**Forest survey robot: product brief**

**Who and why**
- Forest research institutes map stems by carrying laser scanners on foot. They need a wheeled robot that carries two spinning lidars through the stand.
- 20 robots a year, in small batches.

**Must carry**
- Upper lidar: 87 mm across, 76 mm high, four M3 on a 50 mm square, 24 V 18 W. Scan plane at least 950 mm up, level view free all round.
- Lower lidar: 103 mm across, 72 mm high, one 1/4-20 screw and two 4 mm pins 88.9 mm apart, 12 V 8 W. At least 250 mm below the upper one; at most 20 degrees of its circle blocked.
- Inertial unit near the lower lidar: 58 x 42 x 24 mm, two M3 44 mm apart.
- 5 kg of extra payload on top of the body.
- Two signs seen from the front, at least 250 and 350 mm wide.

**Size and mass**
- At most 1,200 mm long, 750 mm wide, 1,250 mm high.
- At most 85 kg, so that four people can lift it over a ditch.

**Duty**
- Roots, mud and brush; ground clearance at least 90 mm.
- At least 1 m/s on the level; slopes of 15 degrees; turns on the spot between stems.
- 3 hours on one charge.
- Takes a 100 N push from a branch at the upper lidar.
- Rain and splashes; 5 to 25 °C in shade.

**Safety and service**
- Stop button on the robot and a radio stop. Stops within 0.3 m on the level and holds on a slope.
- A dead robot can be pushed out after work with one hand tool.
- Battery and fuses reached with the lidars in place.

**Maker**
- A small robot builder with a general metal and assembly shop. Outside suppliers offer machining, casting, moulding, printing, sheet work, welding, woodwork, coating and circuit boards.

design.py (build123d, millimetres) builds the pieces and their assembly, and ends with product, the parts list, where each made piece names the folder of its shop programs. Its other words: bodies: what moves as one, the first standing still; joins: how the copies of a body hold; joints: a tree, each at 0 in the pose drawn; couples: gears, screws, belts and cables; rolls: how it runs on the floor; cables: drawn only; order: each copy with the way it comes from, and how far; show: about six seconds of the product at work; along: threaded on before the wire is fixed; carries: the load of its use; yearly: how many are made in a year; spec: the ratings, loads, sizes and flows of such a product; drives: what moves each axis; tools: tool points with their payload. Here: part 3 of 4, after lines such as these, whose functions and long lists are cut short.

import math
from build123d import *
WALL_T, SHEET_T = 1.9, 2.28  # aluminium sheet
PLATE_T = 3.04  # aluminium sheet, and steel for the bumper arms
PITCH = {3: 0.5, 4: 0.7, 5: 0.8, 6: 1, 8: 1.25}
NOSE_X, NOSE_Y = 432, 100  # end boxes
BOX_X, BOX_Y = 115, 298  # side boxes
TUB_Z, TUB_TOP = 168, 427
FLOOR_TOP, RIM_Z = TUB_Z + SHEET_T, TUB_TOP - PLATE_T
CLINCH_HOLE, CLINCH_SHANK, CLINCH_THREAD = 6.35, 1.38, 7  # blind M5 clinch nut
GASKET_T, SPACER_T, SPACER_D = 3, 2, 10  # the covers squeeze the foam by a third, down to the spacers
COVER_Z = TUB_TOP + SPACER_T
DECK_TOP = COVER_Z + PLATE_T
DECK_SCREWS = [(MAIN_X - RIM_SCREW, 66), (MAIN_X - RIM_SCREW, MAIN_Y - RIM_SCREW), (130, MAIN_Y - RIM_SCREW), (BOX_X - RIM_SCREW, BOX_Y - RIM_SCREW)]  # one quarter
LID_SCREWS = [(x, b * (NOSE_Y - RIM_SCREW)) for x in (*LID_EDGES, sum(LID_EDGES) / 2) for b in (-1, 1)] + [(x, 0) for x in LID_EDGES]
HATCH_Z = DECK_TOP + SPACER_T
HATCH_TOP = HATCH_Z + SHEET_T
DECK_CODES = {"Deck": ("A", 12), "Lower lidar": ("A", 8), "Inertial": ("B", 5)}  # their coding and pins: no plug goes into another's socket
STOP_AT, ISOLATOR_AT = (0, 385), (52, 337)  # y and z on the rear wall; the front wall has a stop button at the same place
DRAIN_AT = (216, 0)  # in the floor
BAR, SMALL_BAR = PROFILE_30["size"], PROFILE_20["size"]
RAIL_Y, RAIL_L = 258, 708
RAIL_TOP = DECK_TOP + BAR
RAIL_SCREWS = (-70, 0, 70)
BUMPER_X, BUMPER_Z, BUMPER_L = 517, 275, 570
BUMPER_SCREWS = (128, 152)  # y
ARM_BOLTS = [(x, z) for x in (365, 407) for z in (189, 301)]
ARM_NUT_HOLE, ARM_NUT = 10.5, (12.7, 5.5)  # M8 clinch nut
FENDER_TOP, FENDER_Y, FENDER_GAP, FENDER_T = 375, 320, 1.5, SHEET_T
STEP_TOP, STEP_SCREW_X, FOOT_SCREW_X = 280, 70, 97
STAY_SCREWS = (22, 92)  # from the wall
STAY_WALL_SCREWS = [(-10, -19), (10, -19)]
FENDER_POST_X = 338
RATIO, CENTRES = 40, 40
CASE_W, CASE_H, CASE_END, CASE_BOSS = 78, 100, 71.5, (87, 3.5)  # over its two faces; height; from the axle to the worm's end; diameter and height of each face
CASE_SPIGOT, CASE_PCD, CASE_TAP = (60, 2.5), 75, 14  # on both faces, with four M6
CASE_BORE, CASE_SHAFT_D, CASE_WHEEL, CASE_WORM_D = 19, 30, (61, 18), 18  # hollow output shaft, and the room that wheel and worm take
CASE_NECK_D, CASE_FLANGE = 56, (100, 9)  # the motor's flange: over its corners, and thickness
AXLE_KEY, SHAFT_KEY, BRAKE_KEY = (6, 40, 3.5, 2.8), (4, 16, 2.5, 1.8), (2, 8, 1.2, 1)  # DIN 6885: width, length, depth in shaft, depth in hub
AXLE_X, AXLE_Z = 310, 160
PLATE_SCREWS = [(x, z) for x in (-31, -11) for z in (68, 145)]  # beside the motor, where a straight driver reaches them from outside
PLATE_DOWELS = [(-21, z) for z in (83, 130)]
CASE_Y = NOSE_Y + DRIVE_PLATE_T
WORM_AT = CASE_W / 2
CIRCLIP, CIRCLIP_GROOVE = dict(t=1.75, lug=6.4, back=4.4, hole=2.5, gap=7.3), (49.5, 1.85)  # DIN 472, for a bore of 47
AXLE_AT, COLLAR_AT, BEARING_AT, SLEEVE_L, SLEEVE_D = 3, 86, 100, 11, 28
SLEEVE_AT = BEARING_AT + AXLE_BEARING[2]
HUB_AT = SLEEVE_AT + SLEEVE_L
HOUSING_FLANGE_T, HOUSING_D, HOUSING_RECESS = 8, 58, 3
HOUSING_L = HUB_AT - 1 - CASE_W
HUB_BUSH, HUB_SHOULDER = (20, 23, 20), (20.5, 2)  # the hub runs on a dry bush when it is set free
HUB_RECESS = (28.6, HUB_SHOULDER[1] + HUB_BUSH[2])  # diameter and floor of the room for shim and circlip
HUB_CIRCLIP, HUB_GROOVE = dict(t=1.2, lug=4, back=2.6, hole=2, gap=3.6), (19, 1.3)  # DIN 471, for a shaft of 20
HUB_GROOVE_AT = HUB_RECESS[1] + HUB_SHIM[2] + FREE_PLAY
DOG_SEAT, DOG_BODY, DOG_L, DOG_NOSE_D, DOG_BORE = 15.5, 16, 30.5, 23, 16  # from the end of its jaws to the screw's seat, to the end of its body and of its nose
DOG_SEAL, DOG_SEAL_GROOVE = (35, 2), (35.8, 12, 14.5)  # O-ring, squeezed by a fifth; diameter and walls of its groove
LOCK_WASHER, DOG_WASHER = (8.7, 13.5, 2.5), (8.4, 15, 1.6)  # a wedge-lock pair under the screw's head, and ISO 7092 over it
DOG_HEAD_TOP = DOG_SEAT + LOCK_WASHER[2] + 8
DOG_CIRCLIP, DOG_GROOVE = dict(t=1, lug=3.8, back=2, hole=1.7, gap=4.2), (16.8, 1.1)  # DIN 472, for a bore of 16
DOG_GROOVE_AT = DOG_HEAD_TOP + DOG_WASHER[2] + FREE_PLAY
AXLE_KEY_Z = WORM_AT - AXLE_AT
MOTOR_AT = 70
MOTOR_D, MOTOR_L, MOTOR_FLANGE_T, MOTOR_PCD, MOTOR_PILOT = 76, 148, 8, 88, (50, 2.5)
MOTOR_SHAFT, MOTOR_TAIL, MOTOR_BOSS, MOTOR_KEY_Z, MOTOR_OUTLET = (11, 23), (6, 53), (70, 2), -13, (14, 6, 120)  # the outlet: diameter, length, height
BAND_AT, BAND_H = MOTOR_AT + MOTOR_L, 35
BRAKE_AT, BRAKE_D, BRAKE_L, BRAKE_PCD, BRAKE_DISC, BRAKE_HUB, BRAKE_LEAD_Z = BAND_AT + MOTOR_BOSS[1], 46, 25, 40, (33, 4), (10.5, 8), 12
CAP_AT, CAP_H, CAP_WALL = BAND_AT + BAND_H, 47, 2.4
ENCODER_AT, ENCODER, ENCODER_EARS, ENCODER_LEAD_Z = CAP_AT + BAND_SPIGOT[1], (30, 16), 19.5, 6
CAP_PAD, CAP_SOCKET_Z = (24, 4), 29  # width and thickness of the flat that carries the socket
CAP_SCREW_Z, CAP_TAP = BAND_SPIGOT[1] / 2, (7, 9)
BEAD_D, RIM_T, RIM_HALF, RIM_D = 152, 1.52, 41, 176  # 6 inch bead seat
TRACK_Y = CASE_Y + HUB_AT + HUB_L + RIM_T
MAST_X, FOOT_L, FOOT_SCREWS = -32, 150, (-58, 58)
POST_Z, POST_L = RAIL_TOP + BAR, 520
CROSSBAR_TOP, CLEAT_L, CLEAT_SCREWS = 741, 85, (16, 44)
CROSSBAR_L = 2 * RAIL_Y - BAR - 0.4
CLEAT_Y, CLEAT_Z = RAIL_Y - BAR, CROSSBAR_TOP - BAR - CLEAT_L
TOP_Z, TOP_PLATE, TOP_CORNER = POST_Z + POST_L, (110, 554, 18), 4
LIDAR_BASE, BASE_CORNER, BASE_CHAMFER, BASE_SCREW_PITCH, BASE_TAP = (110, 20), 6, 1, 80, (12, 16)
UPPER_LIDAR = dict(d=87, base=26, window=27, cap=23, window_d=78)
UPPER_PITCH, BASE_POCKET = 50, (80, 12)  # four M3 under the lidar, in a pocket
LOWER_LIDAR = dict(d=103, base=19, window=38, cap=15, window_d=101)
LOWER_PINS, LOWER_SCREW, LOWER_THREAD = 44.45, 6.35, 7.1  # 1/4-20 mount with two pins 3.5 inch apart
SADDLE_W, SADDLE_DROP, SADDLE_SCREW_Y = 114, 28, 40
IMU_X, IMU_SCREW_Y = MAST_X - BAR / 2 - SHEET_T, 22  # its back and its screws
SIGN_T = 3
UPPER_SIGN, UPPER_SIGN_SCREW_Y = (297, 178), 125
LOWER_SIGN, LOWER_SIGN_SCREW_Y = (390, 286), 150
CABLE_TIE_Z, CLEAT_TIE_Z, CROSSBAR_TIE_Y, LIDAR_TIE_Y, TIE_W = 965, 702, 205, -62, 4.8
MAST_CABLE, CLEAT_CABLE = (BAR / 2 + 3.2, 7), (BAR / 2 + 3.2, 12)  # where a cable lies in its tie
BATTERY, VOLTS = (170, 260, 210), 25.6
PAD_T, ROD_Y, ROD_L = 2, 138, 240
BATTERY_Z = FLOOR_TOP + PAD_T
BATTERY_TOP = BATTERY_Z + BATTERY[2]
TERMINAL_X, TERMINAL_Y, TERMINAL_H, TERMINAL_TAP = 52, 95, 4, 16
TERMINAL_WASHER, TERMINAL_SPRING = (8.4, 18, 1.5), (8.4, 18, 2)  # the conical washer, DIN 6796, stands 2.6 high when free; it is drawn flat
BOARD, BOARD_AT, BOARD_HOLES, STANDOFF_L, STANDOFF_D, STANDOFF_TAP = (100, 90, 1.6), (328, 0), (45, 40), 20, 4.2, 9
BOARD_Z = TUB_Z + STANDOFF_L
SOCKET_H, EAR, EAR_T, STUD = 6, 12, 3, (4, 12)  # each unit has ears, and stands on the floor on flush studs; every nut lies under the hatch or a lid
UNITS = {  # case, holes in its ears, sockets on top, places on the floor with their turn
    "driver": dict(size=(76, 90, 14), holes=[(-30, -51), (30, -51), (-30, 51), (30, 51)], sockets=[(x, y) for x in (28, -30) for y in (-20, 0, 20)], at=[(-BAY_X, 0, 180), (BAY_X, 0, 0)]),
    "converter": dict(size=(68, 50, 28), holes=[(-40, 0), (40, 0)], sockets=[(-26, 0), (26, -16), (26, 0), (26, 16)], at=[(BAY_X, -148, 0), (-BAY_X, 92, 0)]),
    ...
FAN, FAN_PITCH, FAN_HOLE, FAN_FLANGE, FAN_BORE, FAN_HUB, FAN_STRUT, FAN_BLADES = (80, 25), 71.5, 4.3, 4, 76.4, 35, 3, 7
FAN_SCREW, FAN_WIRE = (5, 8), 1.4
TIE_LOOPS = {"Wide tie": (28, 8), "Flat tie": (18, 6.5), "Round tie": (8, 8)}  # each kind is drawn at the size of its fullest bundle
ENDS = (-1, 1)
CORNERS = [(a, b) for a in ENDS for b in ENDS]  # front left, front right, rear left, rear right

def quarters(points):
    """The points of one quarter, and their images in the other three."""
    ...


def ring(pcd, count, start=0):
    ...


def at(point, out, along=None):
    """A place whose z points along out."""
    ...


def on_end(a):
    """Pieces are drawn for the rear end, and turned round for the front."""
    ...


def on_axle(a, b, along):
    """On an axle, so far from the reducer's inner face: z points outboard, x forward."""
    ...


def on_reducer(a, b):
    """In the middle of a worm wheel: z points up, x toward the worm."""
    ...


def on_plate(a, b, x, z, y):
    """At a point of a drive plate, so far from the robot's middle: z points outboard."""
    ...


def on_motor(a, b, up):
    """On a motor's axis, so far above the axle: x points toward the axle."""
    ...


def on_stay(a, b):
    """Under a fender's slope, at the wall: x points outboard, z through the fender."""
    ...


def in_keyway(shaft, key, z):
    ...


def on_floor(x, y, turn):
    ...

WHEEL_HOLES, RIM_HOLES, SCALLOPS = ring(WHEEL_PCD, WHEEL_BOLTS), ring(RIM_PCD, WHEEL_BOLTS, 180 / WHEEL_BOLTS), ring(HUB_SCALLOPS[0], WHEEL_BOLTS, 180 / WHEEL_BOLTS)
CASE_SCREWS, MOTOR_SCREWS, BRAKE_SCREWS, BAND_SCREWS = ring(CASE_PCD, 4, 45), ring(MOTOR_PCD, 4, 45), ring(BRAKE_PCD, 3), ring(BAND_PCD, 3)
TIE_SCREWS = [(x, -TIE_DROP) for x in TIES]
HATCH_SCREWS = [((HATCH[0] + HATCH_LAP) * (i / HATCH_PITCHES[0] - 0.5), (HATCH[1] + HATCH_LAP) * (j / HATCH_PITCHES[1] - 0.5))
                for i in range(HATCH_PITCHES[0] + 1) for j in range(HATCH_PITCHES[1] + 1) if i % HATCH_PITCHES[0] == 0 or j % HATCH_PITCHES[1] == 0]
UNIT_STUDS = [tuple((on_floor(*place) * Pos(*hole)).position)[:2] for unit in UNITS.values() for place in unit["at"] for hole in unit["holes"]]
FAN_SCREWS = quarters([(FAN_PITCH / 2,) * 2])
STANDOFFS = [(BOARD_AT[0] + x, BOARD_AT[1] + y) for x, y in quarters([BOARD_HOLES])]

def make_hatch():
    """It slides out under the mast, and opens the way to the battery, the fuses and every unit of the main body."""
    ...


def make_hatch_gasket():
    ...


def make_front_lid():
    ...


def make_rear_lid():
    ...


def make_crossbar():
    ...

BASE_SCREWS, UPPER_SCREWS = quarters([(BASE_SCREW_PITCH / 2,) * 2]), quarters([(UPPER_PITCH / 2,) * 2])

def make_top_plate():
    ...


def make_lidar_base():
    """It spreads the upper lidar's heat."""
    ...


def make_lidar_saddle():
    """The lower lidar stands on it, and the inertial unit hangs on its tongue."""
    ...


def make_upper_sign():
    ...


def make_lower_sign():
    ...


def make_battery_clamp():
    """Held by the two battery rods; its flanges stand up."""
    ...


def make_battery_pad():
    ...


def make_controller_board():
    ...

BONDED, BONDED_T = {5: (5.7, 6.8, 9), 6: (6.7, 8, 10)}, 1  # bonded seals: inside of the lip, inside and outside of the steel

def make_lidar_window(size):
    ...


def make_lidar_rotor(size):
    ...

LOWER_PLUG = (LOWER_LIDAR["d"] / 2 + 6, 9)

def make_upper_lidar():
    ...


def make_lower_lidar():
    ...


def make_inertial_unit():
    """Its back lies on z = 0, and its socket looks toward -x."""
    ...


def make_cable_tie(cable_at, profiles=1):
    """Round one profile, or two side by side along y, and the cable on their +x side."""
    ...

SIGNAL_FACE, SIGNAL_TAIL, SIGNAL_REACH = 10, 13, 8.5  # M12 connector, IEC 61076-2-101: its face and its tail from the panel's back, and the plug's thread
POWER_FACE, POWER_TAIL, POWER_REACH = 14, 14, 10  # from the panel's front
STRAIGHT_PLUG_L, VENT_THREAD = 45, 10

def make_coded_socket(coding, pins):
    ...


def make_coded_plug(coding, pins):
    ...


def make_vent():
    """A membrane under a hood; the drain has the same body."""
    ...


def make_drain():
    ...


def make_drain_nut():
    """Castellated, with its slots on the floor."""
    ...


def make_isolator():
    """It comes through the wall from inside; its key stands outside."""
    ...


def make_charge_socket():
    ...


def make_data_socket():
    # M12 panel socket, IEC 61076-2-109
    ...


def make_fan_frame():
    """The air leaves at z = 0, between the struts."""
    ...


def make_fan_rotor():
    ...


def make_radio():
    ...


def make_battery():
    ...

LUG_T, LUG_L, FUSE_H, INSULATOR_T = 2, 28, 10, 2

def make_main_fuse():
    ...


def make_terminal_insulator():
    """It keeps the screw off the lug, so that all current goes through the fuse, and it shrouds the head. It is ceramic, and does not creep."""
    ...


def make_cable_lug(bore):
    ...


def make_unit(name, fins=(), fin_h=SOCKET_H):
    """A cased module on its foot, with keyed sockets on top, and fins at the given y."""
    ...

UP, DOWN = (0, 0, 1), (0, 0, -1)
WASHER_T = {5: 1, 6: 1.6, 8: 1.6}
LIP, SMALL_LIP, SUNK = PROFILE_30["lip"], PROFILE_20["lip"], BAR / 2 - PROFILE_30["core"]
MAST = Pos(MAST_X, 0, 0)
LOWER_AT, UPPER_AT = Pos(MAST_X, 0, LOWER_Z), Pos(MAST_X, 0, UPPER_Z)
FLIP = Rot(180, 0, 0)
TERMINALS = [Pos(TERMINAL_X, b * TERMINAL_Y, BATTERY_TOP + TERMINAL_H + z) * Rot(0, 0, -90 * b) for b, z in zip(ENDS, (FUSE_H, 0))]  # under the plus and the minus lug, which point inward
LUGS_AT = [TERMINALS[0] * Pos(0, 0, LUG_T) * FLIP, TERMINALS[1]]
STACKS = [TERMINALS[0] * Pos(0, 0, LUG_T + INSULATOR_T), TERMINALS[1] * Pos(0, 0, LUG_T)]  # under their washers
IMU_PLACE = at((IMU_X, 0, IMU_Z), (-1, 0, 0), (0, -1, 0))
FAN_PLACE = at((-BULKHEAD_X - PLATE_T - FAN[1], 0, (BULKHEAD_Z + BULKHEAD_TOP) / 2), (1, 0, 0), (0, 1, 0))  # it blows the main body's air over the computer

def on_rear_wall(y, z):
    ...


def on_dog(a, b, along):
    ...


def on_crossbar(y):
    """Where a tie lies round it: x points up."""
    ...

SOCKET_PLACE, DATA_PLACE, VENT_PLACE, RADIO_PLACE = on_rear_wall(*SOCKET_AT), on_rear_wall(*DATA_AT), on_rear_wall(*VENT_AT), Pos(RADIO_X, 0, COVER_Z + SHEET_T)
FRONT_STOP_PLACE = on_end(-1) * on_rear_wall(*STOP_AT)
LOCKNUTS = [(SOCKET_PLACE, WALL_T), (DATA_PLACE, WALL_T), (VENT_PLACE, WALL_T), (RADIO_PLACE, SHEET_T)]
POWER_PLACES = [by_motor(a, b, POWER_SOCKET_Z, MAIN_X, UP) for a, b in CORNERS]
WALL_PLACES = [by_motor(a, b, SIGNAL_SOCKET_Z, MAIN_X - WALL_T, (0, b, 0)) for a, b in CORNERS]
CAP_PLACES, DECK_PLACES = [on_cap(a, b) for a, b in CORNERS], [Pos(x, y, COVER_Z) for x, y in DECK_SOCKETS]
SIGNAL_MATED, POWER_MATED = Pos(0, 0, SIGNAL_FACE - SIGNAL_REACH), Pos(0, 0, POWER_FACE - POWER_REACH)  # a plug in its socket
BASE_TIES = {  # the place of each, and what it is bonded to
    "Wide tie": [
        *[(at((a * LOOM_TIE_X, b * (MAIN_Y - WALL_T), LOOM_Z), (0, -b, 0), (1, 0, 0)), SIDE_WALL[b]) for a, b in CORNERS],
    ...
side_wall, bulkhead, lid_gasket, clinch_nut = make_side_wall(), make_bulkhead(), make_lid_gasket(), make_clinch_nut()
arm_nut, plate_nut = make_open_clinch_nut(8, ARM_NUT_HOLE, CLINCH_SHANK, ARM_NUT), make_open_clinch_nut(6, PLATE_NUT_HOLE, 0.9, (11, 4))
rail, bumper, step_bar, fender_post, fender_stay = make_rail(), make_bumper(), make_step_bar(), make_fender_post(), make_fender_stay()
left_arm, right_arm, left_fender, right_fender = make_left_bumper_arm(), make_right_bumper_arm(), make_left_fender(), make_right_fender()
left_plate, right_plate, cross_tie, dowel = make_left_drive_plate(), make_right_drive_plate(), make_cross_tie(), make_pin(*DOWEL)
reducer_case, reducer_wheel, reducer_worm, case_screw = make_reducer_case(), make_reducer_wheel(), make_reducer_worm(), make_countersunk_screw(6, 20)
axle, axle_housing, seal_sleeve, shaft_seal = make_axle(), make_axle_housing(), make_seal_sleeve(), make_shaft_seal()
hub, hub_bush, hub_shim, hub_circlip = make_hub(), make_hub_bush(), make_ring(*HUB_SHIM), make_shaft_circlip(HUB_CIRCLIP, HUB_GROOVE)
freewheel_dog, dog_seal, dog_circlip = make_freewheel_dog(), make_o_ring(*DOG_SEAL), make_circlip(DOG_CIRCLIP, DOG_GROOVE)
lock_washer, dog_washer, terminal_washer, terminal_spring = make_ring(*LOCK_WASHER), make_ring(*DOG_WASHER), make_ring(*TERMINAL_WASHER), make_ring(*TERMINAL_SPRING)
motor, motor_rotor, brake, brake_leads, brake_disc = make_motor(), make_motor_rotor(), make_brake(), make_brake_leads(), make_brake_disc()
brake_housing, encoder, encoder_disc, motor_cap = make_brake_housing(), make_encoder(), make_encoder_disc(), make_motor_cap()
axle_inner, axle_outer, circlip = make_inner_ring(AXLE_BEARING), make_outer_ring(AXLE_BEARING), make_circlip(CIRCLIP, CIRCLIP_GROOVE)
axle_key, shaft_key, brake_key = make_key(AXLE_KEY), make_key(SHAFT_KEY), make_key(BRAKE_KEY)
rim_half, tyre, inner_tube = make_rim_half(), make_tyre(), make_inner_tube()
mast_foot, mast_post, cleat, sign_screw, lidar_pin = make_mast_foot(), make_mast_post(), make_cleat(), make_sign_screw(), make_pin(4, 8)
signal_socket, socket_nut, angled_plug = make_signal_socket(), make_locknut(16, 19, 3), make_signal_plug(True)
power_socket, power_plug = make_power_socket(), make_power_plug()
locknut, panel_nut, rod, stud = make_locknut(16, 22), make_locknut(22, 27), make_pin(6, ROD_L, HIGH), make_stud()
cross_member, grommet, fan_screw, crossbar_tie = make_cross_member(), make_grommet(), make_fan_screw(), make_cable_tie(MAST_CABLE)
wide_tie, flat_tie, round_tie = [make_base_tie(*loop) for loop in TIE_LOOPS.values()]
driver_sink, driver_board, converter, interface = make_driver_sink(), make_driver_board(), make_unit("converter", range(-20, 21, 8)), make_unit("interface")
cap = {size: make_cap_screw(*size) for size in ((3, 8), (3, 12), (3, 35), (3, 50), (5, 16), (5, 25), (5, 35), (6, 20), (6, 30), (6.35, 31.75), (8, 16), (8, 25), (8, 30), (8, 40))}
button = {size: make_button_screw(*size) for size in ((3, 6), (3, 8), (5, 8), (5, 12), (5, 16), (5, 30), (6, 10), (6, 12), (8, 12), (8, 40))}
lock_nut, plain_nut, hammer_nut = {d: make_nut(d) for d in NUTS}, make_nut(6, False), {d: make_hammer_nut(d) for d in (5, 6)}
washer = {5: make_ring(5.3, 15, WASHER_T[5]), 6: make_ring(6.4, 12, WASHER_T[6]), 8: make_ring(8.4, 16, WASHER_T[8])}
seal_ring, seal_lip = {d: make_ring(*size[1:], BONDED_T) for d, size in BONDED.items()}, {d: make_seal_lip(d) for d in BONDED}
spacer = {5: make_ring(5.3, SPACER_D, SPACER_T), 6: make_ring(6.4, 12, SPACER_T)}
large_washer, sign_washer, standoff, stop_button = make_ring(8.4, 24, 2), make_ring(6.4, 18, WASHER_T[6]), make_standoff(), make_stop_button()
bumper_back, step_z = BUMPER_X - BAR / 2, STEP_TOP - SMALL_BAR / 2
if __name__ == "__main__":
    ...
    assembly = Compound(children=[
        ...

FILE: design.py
        *[Pos(x, y, DECK_TOP) * button[5, 12] for x, y in quarters(DECK_SCREWS)],  # Deck screw
        *[Pos(x, y, COVER_Z) * FLIP * clinch_nut for x, y in HATCH_SCREWS],  # Hatch nut
        *[Pos(x, y, DECK_TOP) * spacer[5] for x, y in HATCH_SCREWS],  # Hatch spacer
        Pos(0, 0, DECK_TOP) * make_hatch_gasket(),  # Hatch gasket-1
        Pos(0, 0, HATCH_Z) * make_hatch(),  # Hatch-1
        *[Pos(x, y, HATCH_TOP) * button[5, 12] for x, y in HATCH_SCREWS],  # Hatch screw
        *[Pos(0, 0, TUB_TOP) * on_end(a) * lid_gasket for a in ENDS],  # Lid gasket
        Pos(0, 0, COVER_Z) * on_end(-1) * make_front_lid(),  # Front lid-1
        Pos(0, 0, COVER_Z) * make_rear_lid(),  # Rear lid-1
        *[Pos(a * x, y, COVER_Z + SHEET_T) * button[5, 12] for a in ENDS for x, y in LID_SCREWS],  # Lid screw

        *[at((-RAIL_L / 2, b * RAIL_Y, RAIL_TOP - BAR / 2), (1, 0, 0), UP) * rail for b in ENDS],  # Rail
        *[Pos(x, b * RAIL_Y, DECK_TOP + LIP) * FLIP * hammer_nut[6] for b in ENDS for x in RAIL_SCREWS],  # Rail nut
        *[Pos(x, b * RAIL_Y, COVER_Z) * FLIP * seal_ring[6] for b in ENDS for x in RAIL_SCREWS],  # Rail seal ring
        *[Pos(x, b * RAIL_Y, COVER_Z) * FLIP * seal_lip[6] for b in ENDS for x in RAIL_SCREWS],  # Rail seal lip
        *[Pos(x, b * RAIL_Y, COVER_Z - BONDED_T) * FLIP * button[6, 12] for b in ENDS for x in RAIL_SCREWS],  # Rail screw
        *[at((a * BUMPER_X, -BUMPER_L / 2, BUMPER_Z), (0, 1, 0), UP) * bumper for a in ENDS],  # Bumper
        *[on_end(a) * Pos(0, NOSE_Y, BUMPER_Z) * left_arm for a in ENDS],  # Left bumper arm
        *[on_end(a) * Pos(0, -NOSE_Y, BUMPER_Z) * right_arm for a in ENDS],  # Right bumper arm
        *[at((a * (bumper_back + LIP), b * y, BUMPER_Z), (-a, 0, 0), (0, 1, 0)) * hammer_nut[6] for a, b in CORNERS for y in BUMPER_SCREWS],  # Bumper nut
        *[at((a * (bumper_back - PLATE_T), b * y, BUMPER_Z), (-a, 0, 0)) * button[6, 10] for a, b in CORNERS for y in BUMPER_SCREWS],  # Bumper screw
        *[at((a * x, b * (NOSE_Y + PLATE_T), z), (0, b, 0)) * button[8, 12] for a, b in CORNERS for x, z in ARM_BOLTS],  # Arm bolt
        *[at((a * x, b * (NOSE_Y - WALL_T), z), (0, -b, 0)) * arm_nut for a, b in CORNERS for x, z in ARM_BOLTS],  # Arm nut

        *[at((-BOX_X, b * (BOX_Y + SMALL_BAR / 2), step_z), (1, 0, 0), UP) * step_bar for b in ENDS],  # Step bar
        *[at((a * STEP_SCREW_X, b * (BOX_Y + SMALL_LIP), step_z), (0, -b, 0), (1, 0, 0)) * hammer_nut[5] for a, b in CORNERS],  # Step nut
        *[at((a * STEP_SCREW_X, b * (BOX_Y - WALL_T), step_z), (0, -b, 0)) * seal_ring[5] for a, b in CORNERS],  # Step seal ring
        *[at((a * STEP_SCREW_X, b * (BOX_Y - WALL_T), step_z), (0, -b, 0)) * seal_lip[5] for a, b in CORNERS],  # Step seal lip
        *[at((a * STEP_SCREW_X, b * (BOX_Y - WALL_T - BONDED_T), step_z), (0, -b, 0)) * button[5, 8] for a, b in CORNERS],  # Step screw
        *[on_stay(a, b) * fender_stay for a, b in CORNERS],  # Fender stay
        *[on_stay(a, b) * at((SHEET_T, y, z), (1, 0, 0)) * button[5, 12] for a, b in CORNERS for y, z in STAY_WALL_SCREWS],  # Stay screw
        *[on_stay(a, b) * at((-WALL_T, y, z), (-1, 0, 0)) * lock_nut[5] for a, b in CORNERS for y, z in STAY_WALL_SCREWS],  # Stay nut
        *[on_end(a) * Pos(0, 0, FENDER_TOP) * left_fender for a in ENDS],  # Left fender
        *[on_end(a) * Pos(0, 0, FENDER_TOP) * right_fender for a in ENDS],  # Right fender
        *[on_stay(a, b) * Pos(x, 0, FENDER_T) * button[5, 12] for a, b in CORNERS for x in STAY_SCREWS],  # Fender screw
        *[on_stay(a, b) * Pos(x, 0, -SHEET_T) * FLIP * lock_nut[5] for a, b in CORNERS for x in STAY_SCREWS],  # Fender nut
        *[Pos(a * FOOT_SCREW_X, b * (BOX_Y + SMALL_BAR / 2), STEP_TOP - SMALL_LIP) * hammer_nut[5] for a, b in CORNERS],  # Fender foot nut
        *[Pos(a * FOOT_SCREW_X, b * (BOX_Y + SMALL_BAR / 2), STEP_TOP + FENDER_T) * button[5, 8] for a, b in CORNERS],  # Fender foot screw
        *[Pos(a * FENDER_POST_X, b * RAIL_Y, FENDER_TOP) * fender_post for a, b in CORNERS],  # Fender post
        *[Pos(a * FENDER_POST_X, b * RAIL_Y, FENDER_TOP - FENDER_T) * FLIP * button[5, 16] for a, b in CORNERS],  # Lower post screw
        *[Pos(a * FENDER_POST_X, b * RAIL_Y, RAIL_TOP - SUNK) * cap[5, 35] for a, b in CORNERS],  # Upper post screw

        *[on_end(a) * Pos(AXLE_X, NOSE_Y, AXLE_Z) * left_plate for a in ENDS],  # Left drive plate
        *[on_end(a) * Pos(AXLE_X, -NOSE_Y, AXLE_Z) * right_plate for a in ENDS],  # Right drive plate
        *[on_plate(a, b, x, z, CASE_Y) * FLIP * dowel for a, b in CORNERS for x, z in PLATE_DOWELS],  # Drive plate dowel
        *[on_plate(a, b, x, z, NOSE_Y - WALL_T - PLATE_T) * FLIP * plate_nut for a, b in CORNERS for x, z in PLATE_SCREWS],  # Drive plate nut
        *[on_plate(a, b, x, z, CASE_Y) * cap[6, 20] for a, b in CORNERS for x, z in PLATE_SCREWS],  # Drive plate screw
        *[on_plate(a, 1, x, z, -NOSE_Y) * cross_tie for a in ENDS for x, z in TIE_SCREWS],  # Cross tie
        *[on_plate(a, b, x, z, CASE_Y) * cap[5, 25] for a, b in CORNERS for x, z in TIE_SCREWS],  # Cross tie screw
        *[on_plate(a, b, x, z, NOSE_Y) * FLIP * case_screw for a, b in CORNERS for x, z in CASE_SCREWS],  # Reducer screw
        *[on_reducer(a, b) * reducer_case for a, b in CORNERS],  # Reducer case
        *[on_motor(a, b, 0) * reducer_worm for a, b in CORNERS],  # Reducer worm
        *[on_axle(a, b, WORM_AT) * reducer_wheel for a, b in CORNERS],  # Reducer wheel
        *[on_axle(a, b, AXLE_AT) * axle for a, b in CORNERS],  # Axle
        *[on_axle(a, b, AXLE_AT) * in_keyway(CASE_BORE, AXLE_KEY, AXLE_KEY_Z) * axle_key for a, b in CORNERS],  # Axle key
        *[on_axle(a, b, BEARING_AT) * axle_inner for a, b in CORNERS],  # Axle bearing inner ring
        *[on_axle(a, b, BEARING_AT) * axle_outer for a, b in CORNERS],  # Axle bearing outer ring
        *[on_axle(a, b, BEARING_AT - CIRCLIP["t"]) * circlip for a, b in CORNERS],  # Bearing circlip
        *[on_axle(a, b, CASE_W) * axle_housing for a, b in CORNERS],  # Axle housing
        *[on_axle(a, b, CASE_W + HOUSING_FLANGE_T) * Pos(*p) * cap[6, 20] for a, b in CORNERS for p in CASE_SCREWS],  # Axle housing screw
        *[on_axle(a, b, CASE_W + HOUSING_L) * FLIP * shaft_seal for a, b in CORNERS],  # Shaft seal

        *[on_axle(a, b, SLEEVE_AT) * seal_sleeve for a, b in CORNERS],  # Seal sleeve
        *[on_axle(a, b, HUB_AT) * hub for a, b in CORNERS],  # Hub
        *[on_axle(a, b, HUB_AT + HUB_SHOULDER[1]) * hub_bush for a, b in CORNERS],  # Hub bush
        *[on_axle(a, b, HUB_AT + HUB_RECESS[1]) * hub_shim for a, b in CORNERS],  # Hub shim
        *[on_axle(a, b, HUB_AT + HUB_GROOVE_AT + HUB_GROOVE[1] - HUB_CIRCLIP["t"]) * hub_circlip for a, b in CORNERS],  # Hub circlip
        *[on_dog(a, b, 0) * freewheel_dog for a, b in CORNERS],  # Freewheel dog
        *[on_dog(a, b, sum(DOG_SEAL_GROOVE[1:]) / 2) * dog_seal for a, b in CORNERS],  # Dog seal
        *[on_dog(a, b, DOG_SEAT) * lock_washer for a, b in CORNERS],  # Hub lock washer
        *[on_dog(a, b, DOG_SEAT + LOCK_WASHER[2]) * cap[8, 25] for a, b in CORNERS],  # Hub screw
        *[on_dog(a, b, DOG_HEAD_TOP) * dog_washer for a, b in CORNERS],  # Dog washer
        *[on_dog(a, b, DOG_GROOVE_AT + DOG_GROOVE[1] - DOG_CIRCLIP["t"]) * dog_circlip for a, b in CORNERS],  # Dog circlip
        *[on_axle(a, b, TRACK_Y - CASE_Y) * turn * rim_half for a, b in CORNERS for turn in (FLIP, Rot(0, 0, 0))],  # Rim half
        *[at((a * AXLE_X, b * TRACK_Y, AXLE_Z), (0, 1, 0), (-1, 0, 0)) * tyre for a, b in CORNERS],  # Tyre
        *[on_axle(a, b, TRACK_Y - CASE_Y) * inner_tube for a, b in CORNERS],  # Inner tube
        *[on_axle(a, b, TRACK_Y - CASE_Y + RIM_T) * Pos(*p) * button[6, 12] for a, b in CORNERS for p in RIM_HOLES],  # Rim screw
        *[on_axle(a, b, TRACK_Y - CASE_Y - RIM_T) * Pos(*p) * FLIP * lock_nut[6] for a, b in CORNERS for p in RIM_HOLES],  # Rim nut
        *[on_axle(a, b, TRACK_Y - CASE_Y + RIM_T) * Pos(*p) * washer[8] for a, b in CORNERS for p in WHEEL_HOLES],  # Wheel washer
        *[on_axle(a, b, TRACK_Y - CASE_Y + RIM_T + WASHER_T[8]) * Pos(*p) * cap[8, 16] for a, b in CORNERS for p in WHEEL_HOLES],  # Wheel bolt

        *[on_motor(a, b, MOTOR_AT) * motor for a, b in CORNERS],  # Motor
        *[on_motor(a, b, MOTOR_AT) * motor_rotor for a, b in CORNERS],  # Motor rotor
        *[on_motor(a, b, MOTOR_AT) * in_keyway(MOTOR_SHAFT[0], SHAFT_KEY, MOTOR_KEY_Z) * shaft_key for a, b in CORNERS],  # Motor key
        *[on_motor(a, b, MOTOR_AT + MOTOR_FLANGE_T) * Pos(*p) * cap[5, 16] for a, b in CORNERS for p in MOTOR_SCREWS],  # Motor screw
        *[on_motor(a, b, BRAKE_AT) * in_keyway(MOTOR_TAIL[0], BRAKE_KEY, BRAKE_HUB[1] / 2) * brake_key for a, b in CORNERS],  # Brake key
        *[on_motor(a, b, BRAKE_AT) * brake for a, b in CORNERS],  # Brake
        *[on_motor(a, b, BRAKE_AT) * brake_leads for a, b in CORNERS],  # Brake leads
        *[on_motor(a, b, BRAKE_AT) * brake_disc for a, b in CORNERS],  # Brake disc
        *[on_motor(a, b, BRAKE_AT + BRAKE_L) * Pos(*p) * cap[3, 35] for a, b in CORNERS for p in BRAKE_SCREWS],  # Brake screw
        *[on_motor(a, b, BAND_AT) * brake_housing for a, b in CORNERS],  # Brake housing
        *[on_motor(a, b, ENCODER_AT) * Pos(*p) * cap[3, 50] for a, b in CORNERS for p in BAND_SCREWS],  # Brake housing screw
        *[on_motor(a, b, ENCODER_AT) * encoder for a, b in CORNERS],  # Encoder
        *[on_motor(a, b, ENCODER_AT) * encoder_disc for a, b in CORNERS],  # Encoder disc
        *[on_motor(a, b, ENCODER_AT + 3) * Pos(*p) * cap[3, 8] for a, b in CORNERS for p in ring(2 * ENCODER_EARS, 2, 90)],  # Encoder screw
        *[on_motor(a, b, CAP_AT) * motor_cap for a, b in CORNERS],  # Motor cap
        *[on_motor(a, b, CAP_AT + CAP_SCREW_Z) * at((0, side * MOTOR_D / 2, 0), (0, side, 0)) * button[3, 8] for a, b in CORNERS for side in ENDS],  # Motor cap screw
        *[place * signal_socket for place in CAP_PLACES],  # Cap socket
        *[place * Pos(0, 0, CAP_PAD[1]) * socket_nut for place in CAP_PLACES],  # Cap socket nut
        *[place * SIGNAL_MATED * angled_plug for place in CAP_PLACES],  # Cap plug

        *[at((MAST_X - FOOT_L / 2, b * RAIL_Y, RAIL_TOP + BAR / 2), (1, 0, 0), DOWN) * mast_foot for b in ENDS],  # Mast foot
        *[MAST * Pos(x, b * RAIL_Y, RAIL_TOP - LIP) * hammer_nut[6] for b in ENDS for x in FOOT_SCREWS],  # Mast foot nut
        *[MAST * Pos(x, b * RAIL_Y, POST_Z - SUNK) * washer[6] for b in ENDS for x in FOOT_SCREWS],  # Mast foot washer
        *[MAST * Pos(x, b * RAIL_Y, POST_Z - SUNK + WASHER_T[6]) * cap[6, 30] for b in ENDS for x in FOOT_SCREWS],  # Mast foot screw
        *[MAST * Pos(0, b * RAIL_Y, POST_Z) * mast_post for b in ENDS],  # Mast post
        *[MAST * Pos(0, b * RAIL_Y, RAIL_TOP + SUNK) * FLIP * cap[8, 40] for b in ENDS],  # Mast post screw
        *[at((MAST_X, b * CLEAT_Y, CLEAT_Z), UP, (0, -b, 0)) * cleat for b in ENDS],  # Cleat
        *[at((MAST_X, b * (RAIL_Y - BAR / 2 + LIP), CLEAT_Z + z), (0, -b, 0), UP) * hammer_nut[6] for b in ENDS for z in CLEAT_SCREWS],  # Cleat nut
        *[at((MAST_X, b * (CLEAT_Y - BAR / 2 + SUNK), CLEAT_Z + z), (0, -b, 0)) * washer[6] for b in ENDS for z in CLEAT_SCREWS],  # Cleat washer
        *[at((MAST_X, b * (CLEAT_Y - BAR / 2 + SUNK - WASHER_T[6]), CLEAT_Z + z), (0, -b, 0)) * cap[6, 30] for b in ENDS for z in CLEAT_SCREWS],  # Cleat screw
        at((MAST_X, -CROSSBAR_L / 2, CROSSBAR_TOP - BAR / 2), (0, 1, 0), UP) * make_crossbar(),  # Crossbar-1
        *[MAST * Pos(0, b * CLEAT_Y, CROSSBAR_TOP - SUNK) * cap[8, 40] for b in ENDS],  # Crossbar screw
        MAST * Pos(0, 0, TOP_Z) * make_top_plate(),  # Top plate-1
        *[MAST * Pos(0, b * RAIL_Y, TOP_Z + TOP_PLATE[2]) * large_washer for b in ENDS],  # Top plate washer
        *[MAST * Pos(0, b * RAIL_Y, TOP_Z + TOP_PLATE[2] + 2) * button[8, 40] for b in ENDS],  # Top plate screw
        UPPER_AT * Pos(0, 0, -LIDAR_BASE[1]) * make_lidar_base(),  # Lidar base-1
        *[MAST * Pos(x, y, TOP_Z) * FLIP * washer[5] for x, y in BASE_SCREWS],  # Lidar base washer
        *[MAST * Pos(x, y, TOP_Z - WASHER_T[5]) * FLIP * button[5, 30] for x, y in BASE_SCREWS],  # Lidar base screw
        UPPER_AT * make_upper_lidar(),  # Upper lidar-1
        UPPER_AT * Pos(0, 0, UPPER_LIDAR["base"]) * make_lidar_window(UPPER_LIDAR),  # Upper lidar window-1
        UPPER_AT * Pos(0, 0, UPPER_LIDAR["base"]) * make_lidar_rotor(UPPER_LIDAR),  # Upper lidar rotor-1
        *[UPPER_AT * Pos(x, y, BASE_POCKET[1] - LIDAR_BASE[1]) * FLIP * cap[3, 12] for x, y in UPPER_SCREWS],  # Upper lidar screw
        MAST * Pos(0, 0, CROSSBAR_TOP) * make_lidar_saddle(),  # Lidar saddle-1
        *[at((MAST_X - BAR / 2 + LIP, b * SADDLE_SCREW_Y, CROSSBAR_TOP - BAR / 2), (-1, 0, 0), (0, 1, 0)) * hammer_nut[6] for b in ENDS],  # Saddle nut
        *[at((MAST_X - BAR / 2 - SHEET_T, b * SADDLE_SCREW_Y, CROSSBAR_TOP - BAR / 2), (-1, 0, 0)) * button[6, 10] for b in ENDS],  # Saddle screw
        *[LOWER_AT * Pos(0, b * LOWER_PINS, -4) * lidar_pin for b in ENDS],  # Lidar pin
        LOWER_AT * make_lower_lidar(),  # Lower lidar-1
        LOWER_AT * Pos(0, 0, LOWER_LIDAR["base"]) * make_lidar_window(LOWER_LIDAR),  # Lower lidar window-1
        LOWER_AT * Pos(0, 0, LOWER_LIDAR["base"]) * make_lidar_rotor(LOWER_LIDAR),  # Lower lidar rotor-1
        MAST * Pos(0, 0, CROSSBAR_TOP - BAR + SUNK) * FLIP * spacer[6],  # Lower lidar washer-1
        MAST * Pos(0, 0, CROSSBAR_TOP - BAR + SUNK - SPACER_T) * FLIP * cap[6.35, 31.75],  # Lower lidar screw-1
        IMU_PLACE * make_inertial_unit(),  # Inertial unit-1
        *[IMU_PLACE * Pos(b * IMU_SCREW_Y, 0, -SHEET_T) * FLIP * button[3, 8] for b in ENDS],  # Inertial unit screw
        at((MAST_X - TOP_PLATE[0] / 2, 0, TOP_Z + TOP_PLATE[2]), (-1, 0, 0), (0, -1, 0)) * make_upper_sign(),  # Upper sign-1
        *[at((MAST_X - TOP_PLATE[0] / 2 - SIGN_T, b * UPPER_SIGN_SCREW_Y, TOP_Z + TOP_PLATE[2] / 2), (-1, 0, 0)) * sign_screw for b in ENDS],  # Upper sign screw
        at((MAST_X + BAR / 2, 0, CROSSBAR_TOP), (1, 0, 0), (0, 1, 0)) * make_lower_sign(),  # Lower sign-1
        *[at((MAST_X + BAR / 2 - LIP, b * LOWER_SIGN_SCREW_Y, CROSSBAR_TOP - BAR / 2), (1, 0, 0), (0, 1, 0)) * hammer_nut[6] for b in ENDS],  # Lower sign nut
        *[at((MAST_X + BAR / 2 + SIGN_T, b * LOWER_SIGN_SCREW_Y, CROSSBAR_TOP - BAR / 2), (1, 0, 0)) * sign_washer for b in ENDS],  # Lower sign washer
        *[at((MAST_X + BAR / 2 + SIGN_T + WASHER_T[6], b * LOWER_SIGN_SCREW_Y, CROSSBAR_TOP - BAR / 2), (1, 0, 0)) * button[6, 12] for b in ENDS],  # Lower sign screw
        MAST * Pos(0, -RAIL_Y, CABLE_TIE_Z) * make_cable_tie(MAST_CABLE),  # Cable tie-1
        *[on_crossbar(b * CROSSBAR_TIE_Y) * crossbar_tie for b in ENDS],  # Crossbar tie
        on_crossbar(LIDAR_TIE_Y) * make_cable_tie((BAR / 2 + SHEET_T + LOWER_PLUG[1], 0)),  # Lidar tie-1
        MAST * Pos(0, RAIL_Y - BAR / 2, CLEAT_TIE_Z) * make_cable_tie(CLEAT_CABLE, 2),  # Cleat tie-1
        *[place * wide_tie for place, _ in BASE_TIES["Wide tie"]],  # Wide tie
        *[place * flat_tie for place, _ in BASE_TIES["Flat tie"]],  # Flat tie
        *[place * round_tie for place, _ in BASE_TIES["Round tie"]],  # Round tie

        Pos(0, 0, BATTERY_Z - PAD_T) * make_battery_pad(),  # Battery pad-1
        Pos(0, 0, BATTERY_Z) * make_battery(),  # Battery-1
        Pos(0, 0, BATTERY_TOP) * make_battery_clamp(),  # Battery clamp-1
        *[Pos(0, b * ROD_Y, TUB_Z - 9 + ROD_L) * rod for b in ENDS],  # Battery rod
        *[Pos(0, b * ROD_Y, FLOOR_TOP) * plain_nut for b in ENDS],  # Battery rod nut
        *[Pos(0, b * ROD_Y, TUB_Z) * FLIP * lock_nut[6] for b in ENDS],  # Floor nut
        *[Pos(0, b * ROD_Y, BATTERY_TOP + SHEET_T) * lock_nut[6] for b in ENDS],  # Battery clamp nut
        TERMINALS[0] * Pos(0, 0, -FUSE_H) * make_main_fuse(),  # Main fuse-1
        LUGS_AT[0] * make_cable_lug(10.5),  # Plus lug-1
        LUGS_AT[1] * make_cable_lug(8.4),  # Minus lug-1
        TERMINALS[0] * Pos(0, 0, LUG_T) * make_terminal_insulator(),  # Terminal insulator-1
        *[place * terminal_washer for place in STACKS],  # Terminal washer
        *[place * Pos(0, 0, TERMINAL_WASHER[2]) * terminal_spring for place in STACKS],  # Terminal conical washer
        STACKS[0] * Pos(0, 0, TERMINAL_WASHER[2] + TERMINAL_SPRING[2]) * cap[8, 30],  # Plus terminal screw-1
        STACKS[1] * Pos(0, 0, TERMINAL_WASHER[2] + TERMINAL_SPRING[2]) * cap[8, 16],  # Minus terminal screw-1
        *[Pos(x, y, TUB_Z) * stud for x, y in UNIT_STUDS],  # Unit stud
        *[on_floor(*place) * driver_sink for place in UNITS["driver"]["at"]],  # Motor driver sink
        *[on_floor(*place) * driver_board for place in UNITS["driver"]["at"]],  # Motor driver
        on_floor(*UNITS["converter"]["at"][0]) * converter,  # Converter 24 V-1
        on_floor(*UNITS["converter"]["at"][1]) * converter,  # Converter 12 V-1
        on_floor(*UNITS["contactor"]["at"][0]) * make_unit("contactor"),  # Contactor-1
        on_floor(*UNITS["fuse block"]["at"][0]) * make_unit("fuse block", range(-45, 46, 9)),  # Fuse block-1
        on_floor(*UNITS["computer"]["at"][0]) * make_unit("computer", range(-42, 43, 6), 20),  # Computer-1
        on_floor(*UNITS["switch"]["at"][0]) * make_unit("switch"),  # Network switch-1
        *[on_floor(*place) * interface for place in UNITS["interface"]["at"]],  # Lidar interface
        on_floor(*UNITS["shunt"]["at"][0]) * make_unit("shunt", (-14, -9, 9, 14)),  # Shunt regulator-1
        *[Pos(x, y, FLOOR_TOP + EAR_T) * lock_nut[4] for x, y in UNIT_STUDS],  # Unit nut
        FAN_PLACE * make_fan_frame(),  # Fan frame-1
        FAN_PLACE * make_fan_rotor(),  # Fan rotor-1
        *[FAN_PLACE * Pos(x, y, FAN[1] + PLATE_T) * fan_screw for x, y in FAN_SCREWS],  # Fan screw
        *[Pos(x, y, TUB_Z) * standoff for x, y in STANDOFFS],  # Standoff
        Pos(*BOARD_AT, BOARD_Z) * make_controller_board(),  # Controller board-1
        *[Pos(x, y, BOARD_Z + BOARD[2]) * button[3, 6] for x, y in STANDOFFS],  # Board screw
        *[place * power_socket for place in POWER_PLACES],  # Power socket
        *[place * Pos(0, 0, -WALL_T) * FLIP * panel_nut for place in POWER_PLACES],  # Power socket nut
        *[place * POWER_MATED * power_plug for place in POWER_PLACES],  # Power plug
        *[place * signal_socket for place in WALL_PLACES],  # Signal socket
        *[place * Pos(0, 0, WALL_T) * socket_nut for place in WALL_PLACES],  # Signal socket nut
        *[place * SIGNAL_MATED * angled_plug for place in WALL_PLACES],  # Signal plug
        DECK_PLACES[0] * make_coded_socket(*DECK_CODES["Deck"]),  # Deck socket-1
        DECK_PLACES[1] * make_coded_socket(*DECK_CODES["Lower lidar"]),  # Lower lidar socket-1
        DECK_PLACES[2] * make_coded_socket(*DECK_CODES["Inertial"]),  # Inertial socket-1
        *[place * Pos(0, 0, PLATE_T) * socket_nut for place in DECK_PLACES],  # Deck socket nut
        DECK_PLACES[0] * SIGNAL_MATED * make_coded_plug(*DECK_CODES["Deck"]),  # Deck plug-1
        DECK_PLACES[1] * SIGNAL_MATED * make_coded_plug(*DECK_CODES["Lower lidar"]),  # Lower lidar plug-1
        DECK_PLACES[2] * SIGNAL_MATED * make_coded_plug(*DECK_CODES["Inertial"]),  # Inertial plug-1
        VENT_PLACE * make_vent(),  # Pressure vent-1
        Pos(*DRAIN_AT, TUB_Z) * FLIP * make_drain(),  # Drain-1
        Pos(*DRAIN_AT, FLOOR_TOP) * make_drain_nut(),  # Drain nut-1
        *[place * Pos(0, 0, -t) * FLIP * locknut for place, t in LOCKNUTS],  # Locknut
        SOCKET_PLACE * make_charge_socket(),  # Charge socket-1
        DATA_PLACE * make_data_socket(),  # Data socket-1
        RADIO_PLACE * make_radio(),  # Radio receiver-1
        on_rear_wall(*STOP_AT) * stop_button,  # Stop button-1
        FRONT_STOP_PLACE * stop_button,  # Stop button-2
        on_rear_wall(*ISOLATOR_AT) * make_isolator(),  # Isolator-1
        on_rear_wall(*STOP_AT) * Pos(0, 0, -WALL_T) * FLIP * panel_nut,  # Panel nut-1
        on_rear_wall(*ISOLATOR_AT) * panel_nut,  # Panel nut-2
        FRONT_STOP_PLACE * Pos(0, 0, -WALL_T) * FLIP * panel_nut,  # Panel nut-3
    ])


# ---------------------------------------------------------------- product

ALU, SHEET_ALU, PROFILE_ALU = "aluminium 6061-T6", "aluminium 5052-H32", "aluminium 6063-T6"
BARE, BLACK, BLACK_ANODISED, BLACK_ZINC = "#b3ab98 brushed aluminium", "#1d1e21 paint", "#18181b anodised aluminium", "#202123 zinc steel"
MADE = {
    "Floor": (SHEET_ALU, BARE), "Side wall": (SHEET_ALU, BARE), "Front wall": (SHEET_ALU, BARE), "Rear wall": (SHEET_ALU, BARE), "Top rim": (SHEET_ALU, BARE),
    "Bulkhead": (SHEET_ALU, "aluminium"), "Deck": (SHEET_ALU, BLACK), "Hatch": (SHEET_ALU, BLACK), "Front lid": (SHEET_ALU, BARE), "Rear lid": (SHEET_ALU, BARE),
    "Deck gasket": ("foam", "black rubber"), "Hatch gasket": ("foam", "black rubber"), "Lid gasket": ("foam", "black rubber"),  # the foam is closed-cell EPDM
    "Battery pad": ("rubber EPDM", "black rubber"),
    "Rail": (PROFILE_ALU, BLACK_ANODISED), "Bumper": (PROFILE_ALU, BLACK_ANODISED), "Step bar": (PROFILE_ALU, BLACK_ANODISED), "Fender post": (PROFILE_ALU, BLACK_ANODISED),
    "Left bumper arm": ("mild steel S235", BLACK), "Right bumper arm": ("mild steel S235", BLACK),
    "Left fender": (SHEET_ALU, BLACK), "Right fender": (SHEET_ALU, BLACK), "Fender stay": (SHEET_ALU, BLACK),
    "Left drive plate": (ALU, BLACK_ANODISED), "Right drive plate": (ALU, BLACK_ANODISED), "Cross tie": (PROFILE_ALU, BLACK_ANODISED),
    "Axle housing": (ALU, BLACK_ANODISED), "Hub": (ALU, BLACK_ANODISED), "Brake housing": (ALU, "aluminium"), "Motor cap": ("ASA", "black plastic"),
    "Axle": ("alloy steel 42CrMo4", BLACK_ZINC), "Freewheel dog": ("alloy steel 42CrMo4", BLACK_ZINC),
    "Seal sleeve": ("stainless steel 420", "stainless steel"), "Rim half": ("steel DC01", BLACK),
    "Mast foot": (PROFILE_ALU, "aluminium"), "Mast post": (PROFILE_ALU, "aluminium"), "Cleat": (PROFILE_ALU, "aluminium"), "Crossbar": (PROFILE_ALU, "aluminium"),
    "Top plate": ("plywood", "plywood"), "Lidar base": (ALU, "aluminium"), "Lidar saddle": (SHEET_ALU, BLACK),
    "Upper sign": ("ASA", "#1f3f5c plastic"), "Lower sign": ("ASA", "#182338 plastic"),
    "Cross member": (SHEET_ALU, "aluminium"), "Battery clamp": (SHEET_ALU, "aluminium"), "Controller board": ("FR4", "green plastic"),
}
STANDARD = {
    "STUD M4x12": ["Unit stud"], "ORING 35x2": ["Dog seal"], "CLINCH M6": ["Drive plate nut"], "ROD M6x240": ["Battery rod"], "ISO2338 4x8": ["Lidar pin"], "ISO2338 6x16": ["Drive plate dowel"],
    "TAPPING 3.5x19": ["Upper sign screw"], "BEARING 6204": ["Axle bearing inner ring", "Axle bearing outer ring"], "ISO10642 M6x20": ["Reducer screw"],
    "ISO7380 M3x6": ["Board screw"], "ISO7380 M3x8": ["Motor cap screw", "Inertial unit screw"],
    "ISO7380 M5x8": ["Step screw", "Fender foot screw"], "ISO7380 M5x12": ["Deck screw", "Hatch screw", "Lid screw", "Stay screw", "Fender screw"], "ISO7380 M5x16": ["Lower post screw"],
    "ISO7380 M5x30": ["Lidar base screw"], "ISO7380 M6x10": ["Bumper screw", "Saddle screw"], "ISO7380 M6x12": ["Lower sign screw", "Rail screw"], "ISO7380 M8x12": ["Arm bolt"], "ISO7380 M8x40": ["Top plate screw"],
    "ISO4762 M3x8": ["Encoder screw"], "ISO4762 M3x12": ["Upper lidar screw"], "ISO4762 M3x35": ["Brake screw"], "ISO4762 M3x50": ["Brake housing screw"],
    "ISO4762 M5x16": ["Motor screw"], "ISO4762 M5x25": ["Cross tie screw"], "ISO4762 M5x35": ["Upper post screw"], "ISO4762 M6x20": ["Drive plate screw", "Axle housing screw"],
    "ISO4762 M6x30": ["Mast foot screw", "Cleat screw"], "ISO4762 M8x16": ["Wheel bolt", "Minus terminal screw"],
    "ISO4762 M8x25": ["Hub screw"], "ISO4762 M8x30": ["Plus terminal screw"], "ISO4762 M8x40": ["Mast post screw", "Crossbar screw"],
    "ISO10511 M4": ["Unit nut"], "ISO7040 M5": ["Stay nut", "Fender nut"], "ISO7040 M6": ["Floor nut", "Battery clamp nut", "Rim nut"], "ISO4032 M6": ["Battery rod nut"],
    "ISO7089 M6": ["Mast foot washer", "Cleat washer"], "ISO7089 M8": ["Wheel washer"],
}


def thread(d, points, start, end, male=False, pitch=None):
    return [{"male": male, "d": d, "pitch": pitch or PITCH[d], "from": [x, y, start], "to": [x, y, end]} for x, y in points]


def bought(name, material, finish, grams, threads=None, **more):
    return {"bought": name, "material": material, "finish": finish, "grams": grams, **({"threads": threads} if threads else {}), **more}


CENTRE = [(0, 0)]
REDUCER = "worm reducer size 040, 40 to 1, 34 N m at 3000 rpm in, hollow input 11 and output 19, sealed, filled with synthetic oil, with breather"
MOTOR = "brushless motor 24 V 280 W, 3000 rpm, 0.9 N m at 14.5 A, 32 A peak, 76 x 148, two shaft ends, with winding thermistor"
BRAKE = "spring-applied brake with flying leads, 0.5 N m, 24 V 7 W, bore 6, 46 x 25"
ENCODER_KIT = "incremental encoder 500 counts with commutation tracks, 5 V, bore 6"
TYRE = "pneumatic tyre 12.5 x 4.50-6 with chevron lugs and inner tube, 320 x 108, 50 kg at 1 bar"
UPPER = "spinning 3D lidar with brushless scan motor, 64 beams, 360 x 45 degrees, 24 V 18 W, IP68, 87 x 76"
LOWER = "spinning 3D lidar with brushless scan motor, 16 beams, 360 x 30 degrees, 12 V 8 W, IP67, 103 x 72"
DRIVER = "dual-channel brushless motor driver 24 V, 2 x 32 A, regenerative, coated, with current and heat limits, encoder, thermistor and enable inputs and serial link"
FAN_UNIT = "axial fan with brushless motor, 80 x 80 x 25, 12 V 2.2 W, 3000 rpm, 64 m3/h"
SIGNAL_CODES = {"Cap": ("A", 12), "Signal": ("A", 12), **DECK_CODES}
BOUGHT = {
    **{name: bought("hammer nut for profile 30, slot 8, M6, steel", "mild steel", "zinc steel", 3.2, thread(6, CENTRE, 1.6, -4.2))
       for name in ("Rail nut", "Bumper nut", "Mast foot nut", "Cleat nut", "Saddle nut", "Lower sign nut")},
    **{name: bought("hammer nut for profile 20, slot 6, M5, steel", "mild steel", "zinc steel", 1, thread(5, CENTRE, 1.3, -3.1)) for name in ("Step nut", "Fender foot nut")},
    "Top plate washer": bought("large washer ISO7093 M8 x 24", "mild steel", "zinc steel", 6.2),
    "Lower sign washer": bought("large washer ISO7093 M6 x 18", "mild steel", "zinc steel", 2.8),
    "Lidar base washer": bought("large washer ISO7093 M5 x 15", "mild steel", "zinc steel", 1.2),
    **{name: bought("round spacer M5 x 2, bore 5.3, outside 10", "aluminium", "aluminium", 0.3) for name in ("Gasket spacer", "Hatch spacer")},
    "Lower lidar washer": bought("round spacer M6 x 2, bore 6.4, outside 12", "stainless steel 304", "stainless steel", 1.3),
    **{f"{name} seal {part}": bought(f"bonded seal M{d}, {BONDED[d][0]} x {BONDED[d][2]} x {BONDED_T}, nitrile", *looks) for name, d, grams in (("Step", 5, 0.21), ("Rail", 6, 0.22))
       for part, *looks in (("ring", "zinc steel", "zinc steel", grams), ("lip", "rubber NBR", "black rubber", d / 400))},
    **{name: bought("blind self-clinching nut M5, for a hole of 6.35", "stainless steel 304", "stainless steel", 1.8, thread(5, CENTRE, -CLINCH_SHANK, CLINCH_THREAD - CLINCH_SHANK))
       for name in ("Clinch nut", "Hatch nut")},
    "Arm nut": bought("self-clinching nut M8, for a hole of 10.5", "stainless steel 304", "stainless steel", 3.7, thread(8, CENTRE, -CLINCH_SHANK, ARM_NUT[1])),
    "Rim screw": {"bought": "ISO7380 M6x12", "finish": "blackened steel"},
    "Lower lidar screw": bought("socket cap screw 1/4-20 UNC x 1 1/4", "stainless steel 304", "stainless steel", 10, thread(6.35, CENTRE, 0, -31.75, True, 1.27)),
    "Axle key": bought("parallel key DIN6885 A 6 x 6 x 40, steel C45", "steel C45", "bright steel", 10.9),
    "Motor key": bought("parallel key DIN6885 A 4 x 4 x 16, steel C45", "steel C45", "bright steel", 1.9),
    "Brake key": bought("parallel key DIN6885 A 2 x 2 x 8, steel C45", "steel C45", "bright steel", 0.2),
    "Shaft seal": bought("rotary shaft seal 28 x 40 x 7, type A, nbr", "rubber NBR", "black rubber", 8),
    "Bearing circlip": bought("bore circlip DIN 472 47 x 1.75, groove 49.5 x 1.85", "spring steel", "blackened steel", 6.5, flexible=True),
    "Hub bush": bought("wrapped composite bush 20 x 23 x 20", "mild steel strip with sintered bronze and PTFE lining", "tin", 15),
    "Hub shim": bought("shim ring 20 x 28 x 1, steel, DIN 988", "spring steel", "bright steel", 2.4),
    "Hub circlip": bought("shaft circlip DIN 471 20 x 1.2, groove 19 x 1.3", "spring steel", "blackened steel", 1.3, flexible=True),
    "Hub lock washer": bought("wedge-lock washer pair M8, 8.7 x 13.5 x 2.5, reusable, zinc flake", "hardened steel", "zinc steel", 1.5),
    "Dog washer": bought("small washer ISO7092 M8 x 15", "stainless steel 304", "stainless steel", 1.5),
    "Dog circlip": bought("bore circlip DIN 472 16 x 1, groove 16.8 x 1.1, stainless", "stainless spring steel", "stainless steel", 0.6, flexible=True),
    "Standoff": bought("self-clinching standoff M3 x 20, blind", "stainless steel 304", "stainless steel", 1.7, thread(3, CENTRE, STANDOFF_L, STANDOFF_L - STANDOFF_TAP)),
    "Reducer case": bought(REDUCER, "aluminium A380", "black paint", 1450, thread(5, [(CENTRES + x, y) for x, y in MOTOR_SCREWS], MOTOR_AT, MOTOR_AT - CASE_FLANGE[1]) + [
        {"male": False, "d": 6, "pitch": PITCH[6], "from": [x, side * CASE_W / 2, z], "to": [x, side * (CASE_W / 2 - CASE_TAP), z]} for side in ENDS for x, z in CASE_SCREWS]),
    "Reducer wheel": bought(REDUCER, "cast iron hub with phosphor bronze rim", "bright steel", 620),
    "Reducer worm": bought(REDUCER, "case-hardening steel 16MnCr5", "bright steel", 230),
    "Motor": bought(MOTOR, "steel", "black paint", 1680, thread(3, BRAKE_SCREWS + BAND_SCREWS, MOTOR_L + MOTOR_BOSS[1], MOTOR_L - 11)),
    "Motor rotor": bought(MOTOR, "steel", "bright steel", 620),
    "Brake": bought(BRAKE, "mild steel S235", "zinc steel", 177),
    "Brake leads": bought(BRAKE, "copper wire in silicone", "red silicone", 0.02),
    "Brake disc": bought(BRAKE, "steel hub, aluminium disc with linings", "black linings", 13),
    "Encoder": bought(ENCODER_KIT, "PBT-GF30", "black plastic", 14),
    "Encoder disc": bought(ENCODER_KIT, "aluminium", "aluminium", 3),
    "Tyre": bought(TYRE, "rubber", "#1c1c1e rubber", 1650),
    "Inner tube": bought(TYRE, "butyl rubber", "black rubber", 250, flexible=True),
    "Upper lidar": bought(UPPER, "aluminium", "#e4e6ea aluminium", 290, thread(3, UPPER_SCREWS, 0, 6)),
    "Upper lidar window": bought(UPPER, "PC", "#1a1418 plastic", 20),
    "Upper lidar rotor": bought(UPPER, "aluminium", "black plastic", 140),
    "Lower lidar": bought(LOWER, "aluminium", "aluminium", 480, thread(6.35, CENTRE, 0, LOWER_THREAD, pitch=1.27)),
    "Lower lidar window": bought(LOWER, "PC", "#14434f plastic", 40),
    "Lower lidar rotor": bought(LOWER, "aluminium", "black plastic", 310),
    "Inertial unit": bought("inertial measurement unit, 9 axes, USB 5 V 0.5 W, IP67", "aluminium", BLACK_ANODISED, 55, thread(3, [(b * IMU_SCREW_Y, 0) for b in ENDS], 0, 7)),
    "Cable tie": bought("cable tie 4.8 x 200", "PA6", "black plastic", 1, flexible=True),
    **{f"{name} tie": bought("cable tie 4.8 x 250, natural", "PA6", "white plastic", 1.3, flexible=True) for name in ("Crossbar", "Lidar", "Cleat")},
    **{name: bought("releasable cable tie 4.8 on a 19 x 19 base for bonding", "PA6", "black plastic", 2) for name in TIE_LOOPS},
    "Battery": bought("lithium iron phosphate battery 25.6 V 40 Ah, 100 A, with protection board, thermistor and fused charge inlet", "ABS", "#2a4f86 plastic", 9800,
                      thread(8, [(TERMINAL_X, b * TERMINAL_Y) for b in ENDS], BATTERY[2] + TERMINAL_H, BATTERY[2] + TERMINAL_H - TERMINAL_TAP)),
    "Main fuse": bought("battery terminal fuse 80 A 58 V, insulated bore", "ceramic", "red plastic", 25),
    "Plus lug": bought("cable lug 10 mm2, M10", "copper", "tin", 10),
    "Minus lug": bought("cable lug 10 mm2, M8", "copper", "tin", 9),
    "Terminal insulator": bought("steatite insulating cup with collar for a terminal fuse, M8", "ceramic", "white ceramic", 7),
    "Terminal washer": bought("washer M8, 8.4 x 18 x 1.5, NF E 25-514 M", "stainless steel 304", "stainless steel", 2.3),
    "Terminal conical washer": bought("conical spring washer DIN 6796 M8, 8.4 x 18 x 2", "spring steel", "zinc steel", 3.1),

    "Grommet": bought("rubber grommet for a 40 mm hole, 40 x 32, 3 mm panel", "rubber EPDM", "black rubber", 7.5, flexible=True),
    "Fan frame": bought(FAN_UNIT, "PBT-GF30", "black plastic", 43.5),
    "Fan rotor": bought(FAN_UNIT, "PBT-GF30", "dark grey plastic", 30),
    "Fan screw": bought("self-tapping fan screw 5 x 8, pan head", "mild steel", "zinc steel", 1.8, thread(FAN_SCREW[0], CENTRE, 0, -FAN_SCREW[1], True, -1.6)),
    "Motor driver sink": bought(DRIVER, "aluminium", "aluminium", 150),
    "Motor driver": bought(DRIVER, "FR4", "green plastic", 80),
    "Converter 24 V": bought("DC-DC converter 18 to 36 V in, 24 V 2 A out, cooled through its base", "aluminium", "aluminium", 170),
    "Converter 12 V": bought("DC-DC converter 18 to 36 V in, 12 V 8 A out, cooled through its base", "aluminium", "aluminium", 170),
    "Contactor": bought("DC contactor 100 A with mirror contact, coil 24 V 0.25 A, steel bushes in its foot", "PBT-GF30", "black plastic", 260),
    "Fuse block": bought("fuse block 32 V 100 A with a minus bar, a battery bar (7.5 A, 2 x 5 A) and a drive bar (2 x 40 A, 10 A, 2 A), steel bushes in its foot", "PBT-GF30", "dark grey plastic", 260),
    "Computer": bought("computer 12 V 40 W with solid-state drive and fan output, cooled through its base and fins", "aluminium", "dark grey paint", 950),
    "Network switch": bought("gigabit Ethernet switch, 4 ports, 12 V 3 W", "steel", "#27405e paint", 180),
    "Lidar interface": bought("lidar interface box: circuit board with fuse, terminals for 12 or 24 V and Ethernet socket, steel bushes in its foot", "ABS", "grey plastic", 75),
    "Shunt regulator": bought("shunt regulator 30 V with a dump resistor of 2 ohm, 450 W for 1 s", "aluminium", "aluminium", 110),
    **{f"{name} socket": bought(f"circular connector M12 {coding}, {pins} pins, panel, rear mount, 30 V, 1.5 A", "brass", "nickel", 20.7,
                                thread(16, CENTRE, 0, SIGNAL_FACE, True, 1.5) + thread(12, CENTRE, SIGNAL_FACE, 1, pitch=1)) for name, (coding, pins) in SIGNAL_CODES.items()},
    **{f"{name} socket nut": bought("panel nut M16 x 1.5, 19 x 3, brass", "brass", "nickel", 2.8, thread(16, CENTRE, 0, 3, pitch=1.5)) for name in ("Cap", "Signal", "Deck")},
    **{f"{name} plug": bought(f"circular cable plug M12 {coding}, {pins} pins, {'straight' if name in DECK_CODES else 'angled'}, moulded, 30 V, 1.5 A, IP67", "brass, nickel plated", "black plastic", 14,
                              thread(12, CENTRE, 0, SIGNAL_REACH, True, 1)) for name, (coding, pins) in SIGNAL_CODES.items()},
    "Power socket": bought("circular power socket, 3 female contacts, keyed, 250 V 35 A, M22, IP67", "PA6", "black plastic", 16,
                           thread(22, CENTRE, 0, -POWER_TAIL, True, 1.5) + thread(23, CENTRE, POWER_FACE, 3, True, 1)),
    "Power plug": bought("circular power plug, 3 pins, keyed, angled, 250 V 35 A, IP67", "PA6", "black plastic", 30, thread(23, CENTRE, 0, POWER_REACH, pitch=1)),
    "Pressure vent": bought("membrane pressure vent M16 x 1.5, IP67", "PA6", "black plastic", 4, thread(16, CENTRE, 0, -VENT_THREAD, True, 1.5)),
    "Drain": bought("breather drain M16 x 1.5, IP66", "PA6", "black plastic", 4, thread(16, CENTRE, 0, -VENT_THREAD, True, 1.5)),
    "Drain nut": bought("castellated locknut M16 x 1.5, nylon", "PA6", "black plastic", 1.2, thread(16, CENTRE, 0, 5, pitch=1.5)),
    "Locknut": bought("locknut M16 x 1.5, nylon", "PA6", "black plastic", 1.5, thread(16, CENTRE, 0, 5, pitch=1.5)),
    **{name: bought("panel nut M22 x 1.5", "PA6", "black plastic", 2, thread(22, CENTRE, 0, 5, pitch=1.5)) for name in ("Panel nut", "Power socket nut")},
